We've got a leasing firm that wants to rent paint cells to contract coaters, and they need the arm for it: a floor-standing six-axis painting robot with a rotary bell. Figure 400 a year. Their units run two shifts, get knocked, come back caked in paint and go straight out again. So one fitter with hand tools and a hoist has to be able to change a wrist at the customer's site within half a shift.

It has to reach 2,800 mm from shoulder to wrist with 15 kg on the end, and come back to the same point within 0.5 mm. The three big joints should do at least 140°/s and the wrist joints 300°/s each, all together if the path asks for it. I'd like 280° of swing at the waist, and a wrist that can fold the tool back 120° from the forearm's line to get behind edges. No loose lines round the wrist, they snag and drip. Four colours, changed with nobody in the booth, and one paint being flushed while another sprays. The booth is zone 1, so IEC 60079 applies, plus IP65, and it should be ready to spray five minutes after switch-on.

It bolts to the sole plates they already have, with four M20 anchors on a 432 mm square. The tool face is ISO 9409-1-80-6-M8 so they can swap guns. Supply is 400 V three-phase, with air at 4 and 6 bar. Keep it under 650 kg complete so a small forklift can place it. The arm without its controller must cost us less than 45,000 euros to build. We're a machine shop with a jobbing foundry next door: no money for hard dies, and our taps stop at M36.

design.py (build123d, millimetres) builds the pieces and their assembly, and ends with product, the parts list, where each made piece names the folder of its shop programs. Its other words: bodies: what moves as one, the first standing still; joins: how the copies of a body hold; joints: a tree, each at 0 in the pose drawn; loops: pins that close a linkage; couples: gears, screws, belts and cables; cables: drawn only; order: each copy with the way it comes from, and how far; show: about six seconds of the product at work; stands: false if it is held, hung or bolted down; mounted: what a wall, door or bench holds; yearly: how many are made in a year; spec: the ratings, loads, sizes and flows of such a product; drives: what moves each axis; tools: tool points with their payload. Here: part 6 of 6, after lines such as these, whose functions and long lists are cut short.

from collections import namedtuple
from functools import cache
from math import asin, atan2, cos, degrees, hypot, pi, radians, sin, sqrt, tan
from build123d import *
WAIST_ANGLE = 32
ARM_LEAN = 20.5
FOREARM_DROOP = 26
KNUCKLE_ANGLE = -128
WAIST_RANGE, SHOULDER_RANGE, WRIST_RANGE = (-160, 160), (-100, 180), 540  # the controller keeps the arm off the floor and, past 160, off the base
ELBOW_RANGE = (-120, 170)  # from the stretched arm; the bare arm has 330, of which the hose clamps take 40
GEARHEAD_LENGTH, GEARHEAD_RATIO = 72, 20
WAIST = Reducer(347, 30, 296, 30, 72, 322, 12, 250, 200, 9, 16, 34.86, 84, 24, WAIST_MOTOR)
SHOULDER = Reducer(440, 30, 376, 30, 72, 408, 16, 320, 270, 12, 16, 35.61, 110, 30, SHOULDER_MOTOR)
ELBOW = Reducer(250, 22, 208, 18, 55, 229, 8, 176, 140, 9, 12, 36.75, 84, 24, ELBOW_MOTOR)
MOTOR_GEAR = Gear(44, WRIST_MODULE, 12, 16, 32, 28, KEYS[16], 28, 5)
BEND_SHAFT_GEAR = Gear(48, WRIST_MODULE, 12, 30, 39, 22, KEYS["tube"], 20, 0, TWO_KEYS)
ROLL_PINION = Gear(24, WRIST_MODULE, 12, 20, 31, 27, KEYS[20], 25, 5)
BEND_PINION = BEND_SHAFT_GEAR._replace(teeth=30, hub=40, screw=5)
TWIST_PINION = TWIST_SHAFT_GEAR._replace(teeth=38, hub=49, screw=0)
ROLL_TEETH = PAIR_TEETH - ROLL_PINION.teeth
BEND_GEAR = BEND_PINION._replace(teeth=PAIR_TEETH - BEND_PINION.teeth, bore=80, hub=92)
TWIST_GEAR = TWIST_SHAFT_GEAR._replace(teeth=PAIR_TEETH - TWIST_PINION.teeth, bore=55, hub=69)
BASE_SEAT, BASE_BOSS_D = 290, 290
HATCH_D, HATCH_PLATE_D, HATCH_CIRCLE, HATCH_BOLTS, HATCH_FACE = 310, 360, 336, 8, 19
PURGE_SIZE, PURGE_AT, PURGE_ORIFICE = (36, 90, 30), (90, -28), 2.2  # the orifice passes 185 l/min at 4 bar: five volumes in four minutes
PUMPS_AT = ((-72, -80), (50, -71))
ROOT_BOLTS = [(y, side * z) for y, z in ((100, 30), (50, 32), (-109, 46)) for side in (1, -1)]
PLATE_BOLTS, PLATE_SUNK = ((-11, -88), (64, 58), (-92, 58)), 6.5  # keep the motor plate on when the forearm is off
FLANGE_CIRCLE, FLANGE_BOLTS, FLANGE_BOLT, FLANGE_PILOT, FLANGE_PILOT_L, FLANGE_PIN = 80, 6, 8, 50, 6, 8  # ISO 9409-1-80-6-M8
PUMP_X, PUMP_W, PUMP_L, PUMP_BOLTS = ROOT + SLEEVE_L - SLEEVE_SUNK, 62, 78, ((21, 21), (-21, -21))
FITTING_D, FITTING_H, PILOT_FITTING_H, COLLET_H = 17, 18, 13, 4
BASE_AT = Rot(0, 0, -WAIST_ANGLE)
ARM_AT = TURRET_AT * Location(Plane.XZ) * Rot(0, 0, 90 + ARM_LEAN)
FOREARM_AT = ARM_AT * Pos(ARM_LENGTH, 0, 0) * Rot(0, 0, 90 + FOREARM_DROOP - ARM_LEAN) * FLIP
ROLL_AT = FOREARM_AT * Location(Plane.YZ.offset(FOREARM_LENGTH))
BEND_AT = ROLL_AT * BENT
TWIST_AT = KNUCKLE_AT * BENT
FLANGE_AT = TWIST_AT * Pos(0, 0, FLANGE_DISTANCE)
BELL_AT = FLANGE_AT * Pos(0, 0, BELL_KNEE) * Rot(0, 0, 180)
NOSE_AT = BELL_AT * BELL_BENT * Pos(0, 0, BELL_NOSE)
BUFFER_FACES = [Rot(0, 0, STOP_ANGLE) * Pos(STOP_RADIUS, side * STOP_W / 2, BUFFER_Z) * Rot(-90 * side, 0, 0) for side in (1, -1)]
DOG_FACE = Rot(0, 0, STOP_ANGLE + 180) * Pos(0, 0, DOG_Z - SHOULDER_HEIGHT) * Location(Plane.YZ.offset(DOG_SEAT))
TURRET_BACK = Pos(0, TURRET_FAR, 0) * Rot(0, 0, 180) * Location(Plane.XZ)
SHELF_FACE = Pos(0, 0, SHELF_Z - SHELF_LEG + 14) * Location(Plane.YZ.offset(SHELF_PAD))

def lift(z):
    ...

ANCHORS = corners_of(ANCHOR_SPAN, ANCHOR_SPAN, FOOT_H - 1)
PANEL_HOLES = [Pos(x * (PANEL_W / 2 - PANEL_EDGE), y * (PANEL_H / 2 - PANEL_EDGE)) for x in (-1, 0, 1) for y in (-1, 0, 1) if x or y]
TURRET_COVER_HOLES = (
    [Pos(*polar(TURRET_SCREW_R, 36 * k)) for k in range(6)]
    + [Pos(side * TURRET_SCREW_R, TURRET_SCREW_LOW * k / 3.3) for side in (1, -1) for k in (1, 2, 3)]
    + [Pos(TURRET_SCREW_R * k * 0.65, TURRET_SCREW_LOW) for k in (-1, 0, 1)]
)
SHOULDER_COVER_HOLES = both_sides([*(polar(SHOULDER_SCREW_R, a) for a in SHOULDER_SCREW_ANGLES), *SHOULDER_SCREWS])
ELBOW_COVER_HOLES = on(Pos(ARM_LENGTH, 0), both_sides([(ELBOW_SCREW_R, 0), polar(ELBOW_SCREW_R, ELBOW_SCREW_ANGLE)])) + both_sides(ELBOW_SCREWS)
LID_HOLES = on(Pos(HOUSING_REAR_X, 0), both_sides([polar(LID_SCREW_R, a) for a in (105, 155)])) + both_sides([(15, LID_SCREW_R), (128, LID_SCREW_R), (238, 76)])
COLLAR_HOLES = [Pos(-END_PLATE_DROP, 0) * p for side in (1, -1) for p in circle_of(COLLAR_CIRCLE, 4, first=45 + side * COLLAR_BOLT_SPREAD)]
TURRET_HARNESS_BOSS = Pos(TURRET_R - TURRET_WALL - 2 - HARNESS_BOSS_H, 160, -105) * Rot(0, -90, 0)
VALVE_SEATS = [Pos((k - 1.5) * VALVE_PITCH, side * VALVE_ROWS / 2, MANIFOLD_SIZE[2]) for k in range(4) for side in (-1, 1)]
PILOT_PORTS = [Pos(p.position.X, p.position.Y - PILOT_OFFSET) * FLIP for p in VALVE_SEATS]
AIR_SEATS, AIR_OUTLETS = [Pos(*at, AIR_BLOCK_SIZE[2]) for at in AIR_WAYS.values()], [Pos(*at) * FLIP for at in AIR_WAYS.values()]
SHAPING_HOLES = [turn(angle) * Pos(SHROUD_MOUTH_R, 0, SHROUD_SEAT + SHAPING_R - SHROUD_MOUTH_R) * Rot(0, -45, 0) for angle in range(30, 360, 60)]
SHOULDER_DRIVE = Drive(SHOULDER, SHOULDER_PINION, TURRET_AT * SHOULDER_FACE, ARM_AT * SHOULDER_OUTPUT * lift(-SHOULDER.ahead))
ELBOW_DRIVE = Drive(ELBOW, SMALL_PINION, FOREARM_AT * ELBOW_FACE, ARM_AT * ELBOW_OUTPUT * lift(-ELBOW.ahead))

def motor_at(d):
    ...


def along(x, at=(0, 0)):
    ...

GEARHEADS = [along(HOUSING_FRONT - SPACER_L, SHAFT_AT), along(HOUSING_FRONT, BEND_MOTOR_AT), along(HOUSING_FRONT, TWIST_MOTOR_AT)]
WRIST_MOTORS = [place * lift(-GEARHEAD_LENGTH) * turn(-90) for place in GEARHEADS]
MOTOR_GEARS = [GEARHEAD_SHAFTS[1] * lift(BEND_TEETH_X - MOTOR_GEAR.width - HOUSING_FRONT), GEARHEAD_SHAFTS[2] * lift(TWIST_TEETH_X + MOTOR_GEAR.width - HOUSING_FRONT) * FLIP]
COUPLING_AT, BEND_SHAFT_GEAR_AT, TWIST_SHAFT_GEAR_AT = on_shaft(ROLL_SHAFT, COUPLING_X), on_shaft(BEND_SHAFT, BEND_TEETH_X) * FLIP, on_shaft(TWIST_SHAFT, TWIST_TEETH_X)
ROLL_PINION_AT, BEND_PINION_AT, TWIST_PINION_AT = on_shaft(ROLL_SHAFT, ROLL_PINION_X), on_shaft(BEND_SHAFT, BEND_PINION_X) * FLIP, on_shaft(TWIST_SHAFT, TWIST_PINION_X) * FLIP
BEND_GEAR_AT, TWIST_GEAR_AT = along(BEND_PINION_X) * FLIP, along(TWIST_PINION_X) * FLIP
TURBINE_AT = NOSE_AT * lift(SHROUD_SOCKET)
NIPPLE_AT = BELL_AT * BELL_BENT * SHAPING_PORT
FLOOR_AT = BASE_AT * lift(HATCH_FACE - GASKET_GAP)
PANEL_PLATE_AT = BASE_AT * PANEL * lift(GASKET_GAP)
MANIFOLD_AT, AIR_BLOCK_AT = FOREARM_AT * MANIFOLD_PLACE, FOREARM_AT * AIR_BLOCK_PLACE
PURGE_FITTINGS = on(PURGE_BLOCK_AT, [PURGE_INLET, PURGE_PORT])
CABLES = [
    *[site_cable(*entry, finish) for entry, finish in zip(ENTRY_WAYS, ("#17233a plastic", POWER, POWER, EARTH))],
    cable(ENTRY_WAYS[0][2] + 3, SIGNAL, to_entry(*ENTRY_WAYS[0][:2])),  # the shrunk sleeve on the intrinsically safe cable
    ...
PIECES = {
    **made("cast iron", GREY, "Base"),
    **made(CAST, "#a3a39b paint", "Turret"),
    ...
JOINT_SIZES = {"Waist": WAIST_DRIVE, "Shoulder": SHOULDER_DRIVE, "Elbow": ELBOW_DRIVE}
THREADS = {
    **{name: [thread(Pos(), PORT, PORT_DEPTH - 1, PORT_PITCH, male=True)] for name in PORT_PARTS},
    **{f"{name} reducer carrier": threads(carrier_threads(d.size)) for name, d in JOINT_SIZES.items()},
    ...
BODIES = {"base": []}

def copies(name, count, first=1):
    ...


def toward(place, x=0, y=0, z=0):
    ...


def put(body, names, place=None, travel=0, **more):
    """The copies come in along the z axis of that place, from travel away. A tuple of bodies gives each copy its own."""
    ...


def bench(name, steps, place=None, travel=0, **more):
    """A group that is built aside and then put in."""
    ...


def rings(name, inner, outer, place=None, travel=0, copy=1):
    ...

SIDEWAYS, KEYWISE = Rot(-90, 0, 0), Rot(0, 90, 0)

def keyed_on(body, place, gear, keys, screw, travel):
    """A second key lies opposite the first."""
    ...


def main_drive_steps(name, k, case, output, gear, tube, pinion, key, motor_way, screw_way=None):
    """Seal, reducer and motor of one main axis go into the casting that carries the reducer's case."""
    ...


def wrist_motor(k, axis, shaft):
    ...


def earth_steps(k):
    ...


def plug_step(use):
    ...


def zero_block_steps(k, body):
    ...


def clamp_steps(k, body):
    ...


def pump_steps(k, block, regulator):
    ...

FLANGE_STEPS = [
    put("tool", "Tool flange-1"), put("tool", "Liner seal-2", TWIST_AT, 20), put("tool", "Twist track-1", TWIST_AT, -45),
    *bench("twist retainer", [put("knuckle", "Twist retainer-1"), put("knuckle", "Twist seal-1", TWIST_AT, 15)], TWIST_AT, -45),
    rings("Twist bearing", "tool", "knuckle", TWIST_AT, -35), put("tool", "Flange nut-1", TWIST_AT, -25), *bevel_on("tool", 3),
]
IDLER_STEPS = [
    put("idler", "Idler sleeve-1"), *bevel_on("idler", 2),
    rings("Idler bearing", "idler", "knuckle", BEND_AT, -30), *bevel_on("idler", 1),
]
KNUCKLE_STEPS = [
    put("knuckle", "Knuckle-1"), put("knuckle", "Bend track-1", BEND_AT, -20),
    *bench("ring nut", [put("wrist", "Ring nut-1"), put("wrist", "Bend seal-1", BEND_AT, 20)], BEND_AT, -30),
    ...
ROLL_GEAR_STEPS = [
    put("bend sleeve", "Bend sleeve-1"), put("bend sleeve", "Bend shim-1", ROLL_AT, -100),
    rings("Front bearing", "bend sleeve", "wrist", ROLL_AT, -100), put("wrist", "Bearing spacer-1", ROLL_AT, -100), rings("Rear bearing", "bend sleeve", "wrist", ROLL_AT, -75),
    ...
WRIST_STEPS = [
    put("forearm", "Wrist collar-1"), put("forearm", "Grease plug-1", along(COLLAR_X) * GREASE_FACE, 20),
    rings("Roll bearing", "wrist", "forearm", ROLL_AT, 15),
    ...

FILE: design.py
MOTOR_PLATE_STEPS = [
    put("forearm", "Motor plate-1"),
    *bench("bend motor", wrist_motor(2, "bend", "bend gearhead"), ROLL_AT, -40), *bench("twist motor", wrist_motor(3, "twist", "twist gearhead"), ROLL_AT, -40),
    put("forearm", copies("Gearhead screw", 8), ROLL_AT, 30),
    *bench("roll motor", [*wrist_motor(1, "roll", "roll shaft"), put("roll shaft", "Shaft coupling-1", ROLL_AT, 35), put("roll shaft", "Coupling set screw-1", COUPLING_AT * SIDEWAYS, 12),
                          put("forearm", "Motor spacer-1", ROLL_AT, 65)], ROLL_AT, -10),
    put("forearm", copies("Spacer screw", 4), ROLL_AT, 80),
    put("bend gearhead", "Motor gear-1", ROLL_AT, 30), put("bend gearhead", "Hub set screw-1", MOTOR_GEARS[0] * SIDEWAYS, 10),
    put("twist gearhead", "Motor gear-2", ROLL_AT, 30), put("twist gearhead", "Hub set screw-2", MOTOR_GEARS[1] * SIDEWAYS, 10),
    *[put(("forearm", f"pump {k}"), [f"Pump motor-{k}", f"Pump motor shaft-{k}"], ROLL_AT, -40) for k in (1, 2)],
    put("forearm", copies("Pump motor screw", 8), ROLL_AT, 30),
    *[step for k in (1, 2) for step in keyed_on(f"pump {k}", ROLL_AT, f"Pump coupling-{k}", [f"Pump key-{k}"], f"Pump set screw-{k}", 25)],
]
FOREARM_STEPS = [
    put("forearm", "Forearm-1"), put("forearm", "Hose guide-1", ROLL_AT, 65), put("forearm", "Liner cuff-1", ROLL_AT, -15), put("forearm", "Liner seal-1", ROLL_AT, -15),
    rings("Shaft bearing", "twist shaft", "forearm", ROLL_AT, 25, 2),
    *bench("twist shaft", [put("twist shaft", "Twist shaft-1"), rings("Shaft bearing", "twist shaft", "forearm", ROLL_AT, -40),
                           *keyed_on("twist shaft", TWIST_SHAFT_GEAR_AT, "Twist shaft gear-1", ["Tube key-5"], "Tube set screw-3", -30),
                           put("twist shaft", "Large bush-1", ROLL_AT, -25)], ROLL_AT, -1000),
    put("twist shaft", "Tube key-9", path=[toward(TWIST_PINION_AT, x=5), toward(ROLL_AT, z=40)]), put("twist shaft", "Twist pinion-1", ROLL_AT, 30), put("twist shaft", "Large bush-2", ROLL_AT, 25),
    *bench("bend shaft", [put("bend shaft", "Bend shaft-1"), *keyed_on("bend shaft", BEND_SHAFT_GEAR_AT, "Bend shaft gear-1", copies("Tube key", 2), None, 30),
                          put("bend shaft", "Small bush-1", ROLL_AT, -25)], ROLL_AT, -1000),
    *keyed_on("bend shaft", BEND_PINION_AT, "Bend pinion-1", copies("Tube key", 2, 3), "Tube set screw-2", -30), put("bend shaft", "Small bush-2", ROLL_AT, 25),
    put("roll shaft", "Roll shaft-1", ROLL_AT, 1050), put("roll shaft", "Roll shaft key-1", COUPLING_AT * KEYWISE, 8),
    *keyed_on("roll shaft", ROLL_PINION_AT, "Roll pinion-1", ["Roll shaft key-2"], "Tube set screw-1", 30),
]
FLOOR_STEPS = [
    put("base", "Floor plate-1"), put("base", "Floor gasket-1", FLOOR_AT, 10),
    put("base", copies("Board post", 4), FLOOR_AT, 15), put("base", "Backup board-1", FLOOR_AT, 15), put("base", copies("Board screw", 4), FLOOR_AT, 15),
    put("base", "Purge manifold-1", FLOOR_AT, 20), put("base", copies("Purge screw", 2), FLOOR_AT, 45),
    put("base", ["Pressure switch-1", "Purge fitting-2"], FLOOR_AT, 15), put("base", "Purge fitting-1", PURGE_FITTINGS[0], 15),
    put("base", ["Signal connector-1", "Harness connector-1"], FLOOR_AT, 20), put("base", copies("Equipment screw", 4), FLOOR_AT, 20), *earth_steps(0),
]
TURRET_STEPS = [
    put("turret", "Turret-1"),
    *main_drive_steps("Waist", 0, "turret", "base", "Small centre gear-1", "Long cable tube-1", "Small pinion-1", "Small pinion key-1", *[[[0, 0, rise], [0, 320, 0]] for rise in (60, 280)]),
    put("turret", copies("Dog dowel", 2), DOG_FACE, 20), put("turret", "Stop dog-1", DOG_FACE, 20), put("turret", copies("Dog screw", 4), DOG_FACE, 50),
]
ORDER = [
    put("base", "Base-1"),
    *[put("base", f"Waist buffer-{k + 1}", BASE_AT * face, 20) for k, face in enumerate(BUFFER_FACES)],
    *bench("turret", TURRET_STEPS, BASE_AT, 100), put("base", copies("Waist output screw", WAIST.out_bolts), BASE_AT, -60),
    *bench("floor plate", FLOOR_STEPS, BASE_AT, -110), put("base", copies("Floor screw", HATCH_BOLTS), BASE_AT, -25),
    *[put("base", f"Anchor {part}-{k + 1}", path=[[0, 0, 65], toward(BASE_AT, p.position.X, p.position.Y)]) for k, p in enumerate(ANCHORS) for part in ("washer", "screw")],
    *main_drive_steps("Shoulder", 1, "turret", "lower arm", "Shoulder centre gear-1", "Long cable tube-2", "Shoulder pinion-1", "Shoulder pinion key-1", [toward(SHOULDER_DRIVE.case, z=-330)]),
    put("lower arm", "Lower arm-1", ARM_AT, 100), *[put("lower arm", copies(f"Shoulder output {part}", SHOULDER.out_bolts), ARM_AT, 145) for part in ("washer", "screw")],
    *zero_block_steps(1, "lower arm"),
    *bench("elbow", [put("forearm", "Elbow housing-1"), *zero_block_steps(2, "forearm"),
                     *main_drive_steps("Elbow", 2, "forearm", "lower arm", "Small centre gear-2", "Short cable tube-1", "Small pinion-2", "Small pinion key-2", [toward(ELBOW_DRIVE.case, z=-230)])], ARM_AT, -60),
    *[put("lower arm", copies(f"Elbow output {part}", ELBOW.out_bolts), ARM_AT, 145) for part in ("washer", "screw")],
    put("lower arm", copies("Tooling plug", 4) + copies("Harness clamp", 2), ARM_AT, 110), put("turret", "Harness clamp-3", path=[toward(TURRET_HARNESS_BOSS, z=30), toward(TURRET_BACK, z=100)]),
    *earth_steps(1), *earth_steps(2), *earth_steps(3),
    put("forearm", copies("Forearm dowel", 2), ROLL_AT, 20),
    *bench("motor plate", MOTOR_PLATE_STEPS, ROLL_AT, 330), put("forearm", [*copies("Motor plate screw", len(PLATE_BOLTS)), "Cable gland-1"], ROLL_AT, 25),
    *bench("forearm", FOREARM_STEPS, ROLL_AT, 100),
    *[put("forearm", copies("Forearm screw", len(ROOT_BOLTS))[k::2], path=[toward(ROLL_AT, z=92), toward(FOREARM_AT, z=side * 120)]) for k, side in enumerate((1, -1))],
    put("forearm", copies("Collar dowel", 2), ROLL_AT, 15),
    *bench("wrist", WRIST_STEPS, ROLL_AT, 85), put("forearm", copies("Collar screw", len(COLLAR_HOLES)), ROLL_AT, -30),

    *[plug_step(f"{axis} {use}") for axis in ("waist", "shoulder", "elbow", "roll", "twist", "bend") for use in ("power", "encoder")],
    put("base", "Connector gasket-1", PANEL_PLATE_AT, 20),
    *bench("connector plate", [put("base", "Connector plate-1"), put("base", "Exhaust valve-1", PANEL_PLATE_AT, 25), put("base", "Flow switch-1", PANEL_PLATE_AT, -15)], PANEL_PLATE_AT, 60),
    put("base", copies("Connector plate screw", len(PANEL_HOLES)), PANEL_PLATE_AT, 25),
    put("base", "Encoder battery-1", PANEL_PLATE_AT, 90), put("base", "Port plug-1", PANEL_PLATE_AT, 40), put("base", ["Entry frame-1", "Entry grommet-1"], PANEL_PLATE_AT, 45), put("base", copies("Entry screw", 4), PANEL_PLATE_AT, 50),
    put("base", ["Air inlet-1", "Air elbow-1"], PANEL_PLATE_AT, 50),
    put("turret", "Turret gasket-1", TURRET_BACK, 20), put("turret", "Turret cover-1", TURRET_BACK, 20), put("turret", copies("Turret cover screw", len(TURRET_COVER_HOLES)), TURRET_BACK, 25),
    put("lower arm", ["Shoulder gasket-1", "Elbow gasket-1"], ARM_AT, 20), put("lower arm", ["Shoulder cover-1", "Elbow cover-1"], ARM_AT, 20),
    put("lower arm", copies("Arm cover screw", len(SHOULDER_COVER_HOLES + ELBOW_COVER_HOLES)), ARM_AT, 25),
    put("forearm", "Lid gasket-1", FOREARM_AT, 45), put("forearm", "Housing lid-1", FOREARM_AT, 45), put("forearm", copies("Lid screw", len(LID_HOLES)), FOREARM_AT, 30),

    *pump_steps(1, "White pump block-1", "Paint regulator-1"), *pump_steps(2, "Black pump block-1", "Black paint regulator-1"),
    put("forearm", "Relief valve-2", ROLL_AT, 15), put("forearm", "Relief valve-1", FOREARM_AT, -15),
    *bench("colour manifold", [put("forearm", "Colour manifold-1"), put("forearm", copies("Gallery stopper", 2), ROLL_AT, 45),
                               put("forearm", copies("Pilot fitting", len(PILOT_PORTS)), FOREARM_AT, 10), put("forearm", copies("Hose fitting", 2, 9), ROLL_AT, -15)],
           path=[toward(FOREARM_AT, x=10), toward(FOREARM_AT, z=-120)]),
    *bench("air manifold", [put("forearm", "Air manifold-1"), put("forearm", "Gallery plug-1", ROLL_AT, 10), put("forearm", copies("Hose fitting", 4, 5), FOREARM_AT, 15)], FOREARM_AT, -30),
    put("forearm", copies("Washer", 4, 9), FOREARM_AT, -25), put("forearm", copies("Manifold screw", 4), FOREARM_AT, -65),
    put("forearm", [*copies("Colour valve", len(VALVE_SEATS)), "Air relief valve-1", *copies("Hose fitting", 4), "Rail screw-1"], FOREARM_AT, -15), put("forearm", copies("Air valve screw", 4), FOREARM_AT, -25),
    put("forearm", ["Valve terminal-1", "Line clamp-1"], FOREARM_AT, 20), put("forearm", copies("Terminal screw", 2), FOREARM_AT, 65), *earth_steps(4), plug_step("valves"),
    put("turret", "Turret bracket-1", SHELF_FACE, 30), put("turret", copies("Bracket screw", 2), SHELF_FACE, 25), *clamp_steps(1, "turret"),
    put("lower arm", copies("Clamp plate", 2), ARM_AT, 20), put("lower arm", copies("Clamp plate screw", 8), ARM_AT, 25),
    *[step for k in (2, 3) for step in bench(f"clamp {k}", [put("lower arm", f"Clamp stand-{k - 1}"), *clamp_steps(k, "lower arm")], ARM_AT, 20)],
    put("lower arm", copies("Stand screw", 4), ARM_AT, 20),
    put("forearm", "Elbow bracket-1", FOREARM_AT * SIDEWAYS, 20), put("forearm", copies("Elbow bracket screw", 2), FOREARM_AT * SIDEWAYS, 30),
    *bench("clamp 4", [put("forearm", "Clamp stand-3"), *clamp_steps(4, "forearm")], ARM_AT, 20),
    put("forearm", copies("Tab screw", 2), ARM_AT, 20), put("forearm", copies("Tab nut", 2), ARM_AT, -15),

    put("tool", "Flange dowel-1", FLANGE_AT, 15), put("tool", "Bell nut-1", FLANGE_AT, 25), put("tool", "Bell mount-1", FLANGE_AT, 45), put("tool", copies("Mount screw", FLANGE_BOLTS), FLANGE_AT, 50),
    *earth_steps(5), put("tool", "Bell dowel-1", FLANGE_AT, 30), put("tool", "Bell elbow-1", FLANGE_AT, 30),
    *bench("bell barrel", [put("tool", "Bell barrel-1"), put("tool", "Air nipple-1", NIPPLE_AT, 125)], NOSE_AT, 25),
    *bench("turbine", [put(("tool", "cup"), ["Turbine-1", "Turbine spindle-1"]), *earth_steps(6),
                       *bench("bell cup", [put("cup", "Bell cup-1"), put("cup", "Splash plate-1", NOSE_AT, 25)], NOSE_AT, 30)], NOSE_AT, 110),
    *bench("air shroud", [put("tool", "Air shroud-1"), put("tool", "Nozzle ring-1", NOSE_AT, 55)], NOSE_AT, 85),
]


# ======== Joints
AXES = ("waist", "shoulder", "elbow", "roll", "bend", "twist")


def hinge(name, fixed, moves, place, span=None):
    return {"name": name, "type": "hinge", "on": fixed, "moves": moves, "at": list(place.position), "axis": toward(place, z=1), **({"range": span} if span else {})}


def wrist_hinge(name, fixed, moves, place, pose=0):
    """The other motors hold their axes while this one runs."""
    return {**hinge(name, fixed, moves, place, from_pose(-WRIST_RANGE, WRIST_RANGE, pose)), "after": {other: 0 for other in AXES if other != name}}


def spins(body, fixed, place):
    return hinge(body, fixed, body, place)


def from_pose(low, high, pose):
    return [low - pose, high - pose]


def couple(follows, drive, ratio, follower, driver, **more):
    return {"follows": follows, "drive": drive, "ratio": ratio, "between": [follower, driver], **more}


def keyed(axis, place, g):
    """The wrist is a differential: a sleeve's turn counts from the body round it, and its key hands the sum to its gear."""
    return {"between": [f"{axis} sleeve", f"{axis} gear"], "at": list((place * Pos(g.bore / 2, 0, g.length / 2)).position), "axis": toward(place, z=1)}


def main_drive_couples(name, centre_gear, pinion):
    r, low = JOINT_SIZES[name].size, name.lower()
    return [couple(f"{low} input", low, r.ratio * (-1 if name == "Elbow" else 1), f"{name} reducer input-1", f"{name} reducer carrier-1", unit=True),
            couple(f"{low} rotor", f"{low} input", -r.teeth / r.pinion, pinion, centre_gear)]


def drive(joint, motor, copy, rated, peak, speed, coupled=None):
    return {"joint": joint, "by": [f"{motor} stator-{copy}", f"{motor} rotor-{copy}"], "rated": rated, "peak": peak, "speed": speed, "brake": True, **({"with": coupled} if coupled else {})}


def mouth_of(fitting):
    return list((fitting * lift(FITTING_H - 2)).position)


MOTOR_GEAR_RATIO = BEND_SHAFT_GEAR.teeth / MOTOR_GEAR.teeth
BEVEL_SLEEVES = ("Twist sleeve-1", "Idler sleeve-1", "Idler sleeve-1", "Tool flange-1")
PRESSED = [
    *[(f"{name} seal-1", f"{name} reducer case-1") for name in JOINT_SIZES], ("Tube seal-1", "Turret-1"), ("Tube seal-2", "Turret-1"), ("Tube seal-3", "Elbow housing-1"),
    ("Roll seal-1", "Collar cap-1"), ("Bend seal-1", "Ring nut-1"), ("Twist seal-1", "Twist retainer-1"), ("Hose guide-1", "Forearm-1"),
    ("Liner seal-1", "Hose guide-1"), ("Liner seal-2", "Tool flange-1"), ("Splash plate-1", "Bell cup-1"), ("Nozzle ring-1", "Air shroud-1"),
    ("Roll track-1", "Wrist body-1"), ("Bend track-1", "Knuckle-1"), ("Twist track-1", "Tool flange-1"), ("Twist bearing inner-1", "Tool flange-1"), ("Idler bearing inner-1", "Idler sleeve-1"), ("Idler bearing outer-1", "Knuckle-1"),
    *[(f"Inner bevel gear-{k + 1}", sleeve) for k, sleeve in enumerate(BEVEL_SLEEVES)],
    *[(pin_name, wall) for k, sleeve in enumerate(BEVEL_SLEEVES) for pin_name in copies("Bevel pin", 3, 3 * k + 1) for wall in (sleeve, f"Inner bevel gear-{k + 1}")],
    ("Flange dowel-1", "Tool flange-1"), ("Bell dowel-1", "Bell mount-1"), *[pair for k in (1, 2) for pair in ((f"Forearm dowel-{k}", "Elbow housing-1"), (f"Collar dowel-{k}", "Forearm-1"))],
    *[pair for k in (1, 2) for pair in ((f"Dog dowel-{k}", "Turret-1"), (f"Zero block dowel-{k}", "Lower arm-1"), (f"Zero block dowel-{k + 2}", "Elbow housing-1"))],
    *[pair for k in (1, 2) for pair in ((f"Shaft bearing outer-{k}", "Forearm-1"), (f"Shaft bearing inner-{k}", "Twist shaft-1"), (f"Small bush-{k}", "Bend shaft-1"), (f"Large bush-{k}", "Twist shaft-1"),
                                        (f"Sleeve bearing outer-{k}", "Bend sleeve-1"), (f"Sleeve bearing inner-{k}", "Twist sleeve-1"))],
    ("Front bearing outer-1", "Roll gear-1"), ("Front bearing inner-1", "Bend sleeve-1"), ("Rear bearing inner-1", "Bend sleeve-1"),
]

product = {
    "name": "Six-axis painting robot",
    "yearly": 400,
    "pieces": {name: {**piece, **({"threads": THREADS[name]} if name in THREADS else {})} for name, piece in PIECES.items()},
    "bodies": BODIES,
    "joins": [[*pair, "press"] for pair in PRESSED],
    "joints": [
        hinge("waist", "base", "turret", BASE_AT * lift(BASE_SEAT), from_pose(*WAIST_RANGE, WAIST_ANGLE)),
        hinge("shoulder", "turret", "lower arm", SHOULDER_DRIVE.case, from_pose(*SHOULDER_RANGE, ARM_LEAN)),
        hinge("elbow", "lower arm", "forearm", ELBOW_DRIVE.case, from_pose(*ELBOW_RANGE, 90 + FOREARM_DROOP - ARM_LEAN)),
        wrist_hinge("roll", "forearm", "wrist", ROLL_AT),
        wrist_hinge("bend", "wrist", "knuckle", BEND_AT, 180 + KNUCKLE_ANGLE),
        wrist_hinge("twist", "knuckle", "tool", TWIST_AT),
        *[spins(f"{name.lower()} {part}", fixed, place) for (name, d), fixed in zip(JOINT_SIZES.items(), ("turret", "turret", "forearm")) for part, place in (("input", d.case), ("rotor", motor_at(d)))],
        spins("bend sleeve", "wrist", ROLL_AT), spins("idler", "knuckle", BEND_AT), spins("twist sleeve", "bend sleeve", ROLL_AT),
        spins("bend gear", "forearm", ROLL_AT), spins("twist gear", "forearm", ROLL_AT),
        *[spins(f"{axis} shaft", "forearm", GEARHEADS[0]) for axis in ("roll", "bend", "twist")],
        spins("bend gearhead", "forearm", GEARHEADS[1]), spins("twist gearhead", "forearm", GEARHEADS[2]),
        *[spins(f"{axis} rotor", "forearm", place) for axis, place in zip(("roll", "bend", "twist"), WRIST_MOTORS)],
        *[spins(f"pump {k + 1}", "forearm", along(PUMP_X, at)) for k, at in enumerate(PUMPS_AT)],
        spins("cup", "tool", TURBINE_AT),
    ],
    "loops": [keyed("bend", BEND_GEAR_AT, BEND_GEAR), keyed("twist", TWIST_GEAR_AT, TWIST_GEAR)],
    "couples": [
        *main_drive_couples("Waist", "Small centre gear-1", "Small pinion-1"),
        *main_drive_couples("Shoulder", "Shoulder centre gear-1", "Shoulder pinion-1"),
        *main_drive_couples("Elbow", "Small centre gear-2", "Small pinion-2"),
        couple("roll shaft", "roll", -ROLL_TEETH / ROLL_PINION.teeth, "Roll pinion-1", "Roll gear-1"),
        couple("bend sleeve", "bend", 1, "Outer bevel gear-1", "Outer bevel gear-2"),
        couple("idler", "twist", 1, "Inner bevel gear-3", "Inner bevel gear-4"),
        couple("twist sleeve", "idler", 1, "Inner bevel gear-1", "Inner bevel gear-2"),
        couple("bend shaft", "bend gear", -BEND_GEAR.teeth / BEND_PINION.teeth, "Bend pinion-1", "Bend gear-1"),
        couple("twist shaft", "twist gear", -TWIST_GEAR.teeth / TWIST_PINION.teeth, "Twist pinion-1", "Twist gear-1"),
        couple("bend gearhead", "bend shaft", -MOTOR_GEAR_RATIO, "Motor gear-1", "Bend shaft gear-1"),
        couple("twist gearhead", "twist shaft", -MOTOR_GEAR_RATIO, "Motor gear-2", "Twist shaft gear-1"),
        *[couple(f"{axis} rotor", shaft, GEARHEAD_RATIO, f"Wrist rotor-{k}", f"Wrist gearhead shaft-{k}", unit=True)
          for k, axis, shaft in ((1, "roll", "roll shaft"), (2, "bend", "bend gearhead"), (3, "twist", "twist gearhead"))],
    ],
    "drives": [
        drive("waist", "Waist", 1, 1450, 4350, 160), drive("shoulder", "Shoulder", 1, 3100, 7800, 160), drive("elbow", "Elbow", 1, 980, 2450, 160),
        drive("roll", "Wrist", 1, 75, 120, 375), drive("bend", "Wrist", 2, 78, 125, 430, "roll"), drive("twist", "Wrist", 3, 30, 60, 545, "bend"),  # the twist motor also turns with roll
        *[{"joint": f"pump {k}", "by": [f"Pump motor-{k}", f"Pump motor shaft-{k}"], "rated": 3, "peak": 6, "speed": 900} for k in (1, 2)],
        {"joint": "cup", "by": ["Turbine-1", "Turbine spindle-1"], "rated": 0.05, "peak": 0.1, "speed": 360000},
    ],
    "tools": [{"on": "Tool flange-1", "at": list(BELL_AT.position), "payload_kg": 15}],
    "cables": CABLES,
    "order": ORDER,
    "show": [
        {"move": {"waist": -28, "shoulder": 8, "elbow": -8, "roll": 25, "bend": -30, "twist": 25, "cup": 720, "pump 1": 180}, "seconds": 1.2},
        {"move": {"waist": 28, "shoulder": 8, "elbow": -8, "roll": -25, "bend": 30, "twist": -25, "cup": 2160, "pump 1": 540}, "seconds": 1.6},
        {"move": {"waist": 28, "shoulder": 26, "elbow": -38, "roll": -30, "bend": -50, "twist": 30, "cup": 2880, "pump 1": 720}, "seconds": 0.9},
        {"move": {"waist": -28, "shoulder": 26, "elbow": -38, "roll": 30, "bend": -60, "twist": -30, "cup": 4320, "pump 1": 1080}, "seconds": 1.6},
        {"move": {"waist": 0, "shoulder": 0, "elbow": 0, "roll": 0, "bend": 0, "twist": 0, "cup": 5040, "pump 2": 360}, "seconds": 1.2},
    ],
    "stands": False,
    "mounted": ["Base-1", *copies("Anchor screw", 4)],
    "spec": {
        "grams": 550000,
        "volts": 400,
        "ip": 65,
        "flows": [
            {"of": "air", "bar": 4, "in": mouth_of(PURGE_FITTINGS[0]), "out": mouth_of(PURGE_FITTINGS[1]), "bore": PURGE_ORIFICE},
            *[{"of": "air", "bar": 6, "in": mouth_of(AIR_BLOCK_AT * inlet), "out": mouth_of(AIR_BLOCK_AT * outlet), "bore": 4} for inlet, outlet in zip(AIR_SEATS[1:], AIR_OUTLETS[1:])],
            {"of": "air", "bar": 3, "in": list(NIPPLE_AT.position), "out": list((NOSE_AT * SHAPING_HOLES[0] * lift(5)).position), "bore": 2.5},
        ],
    },
}
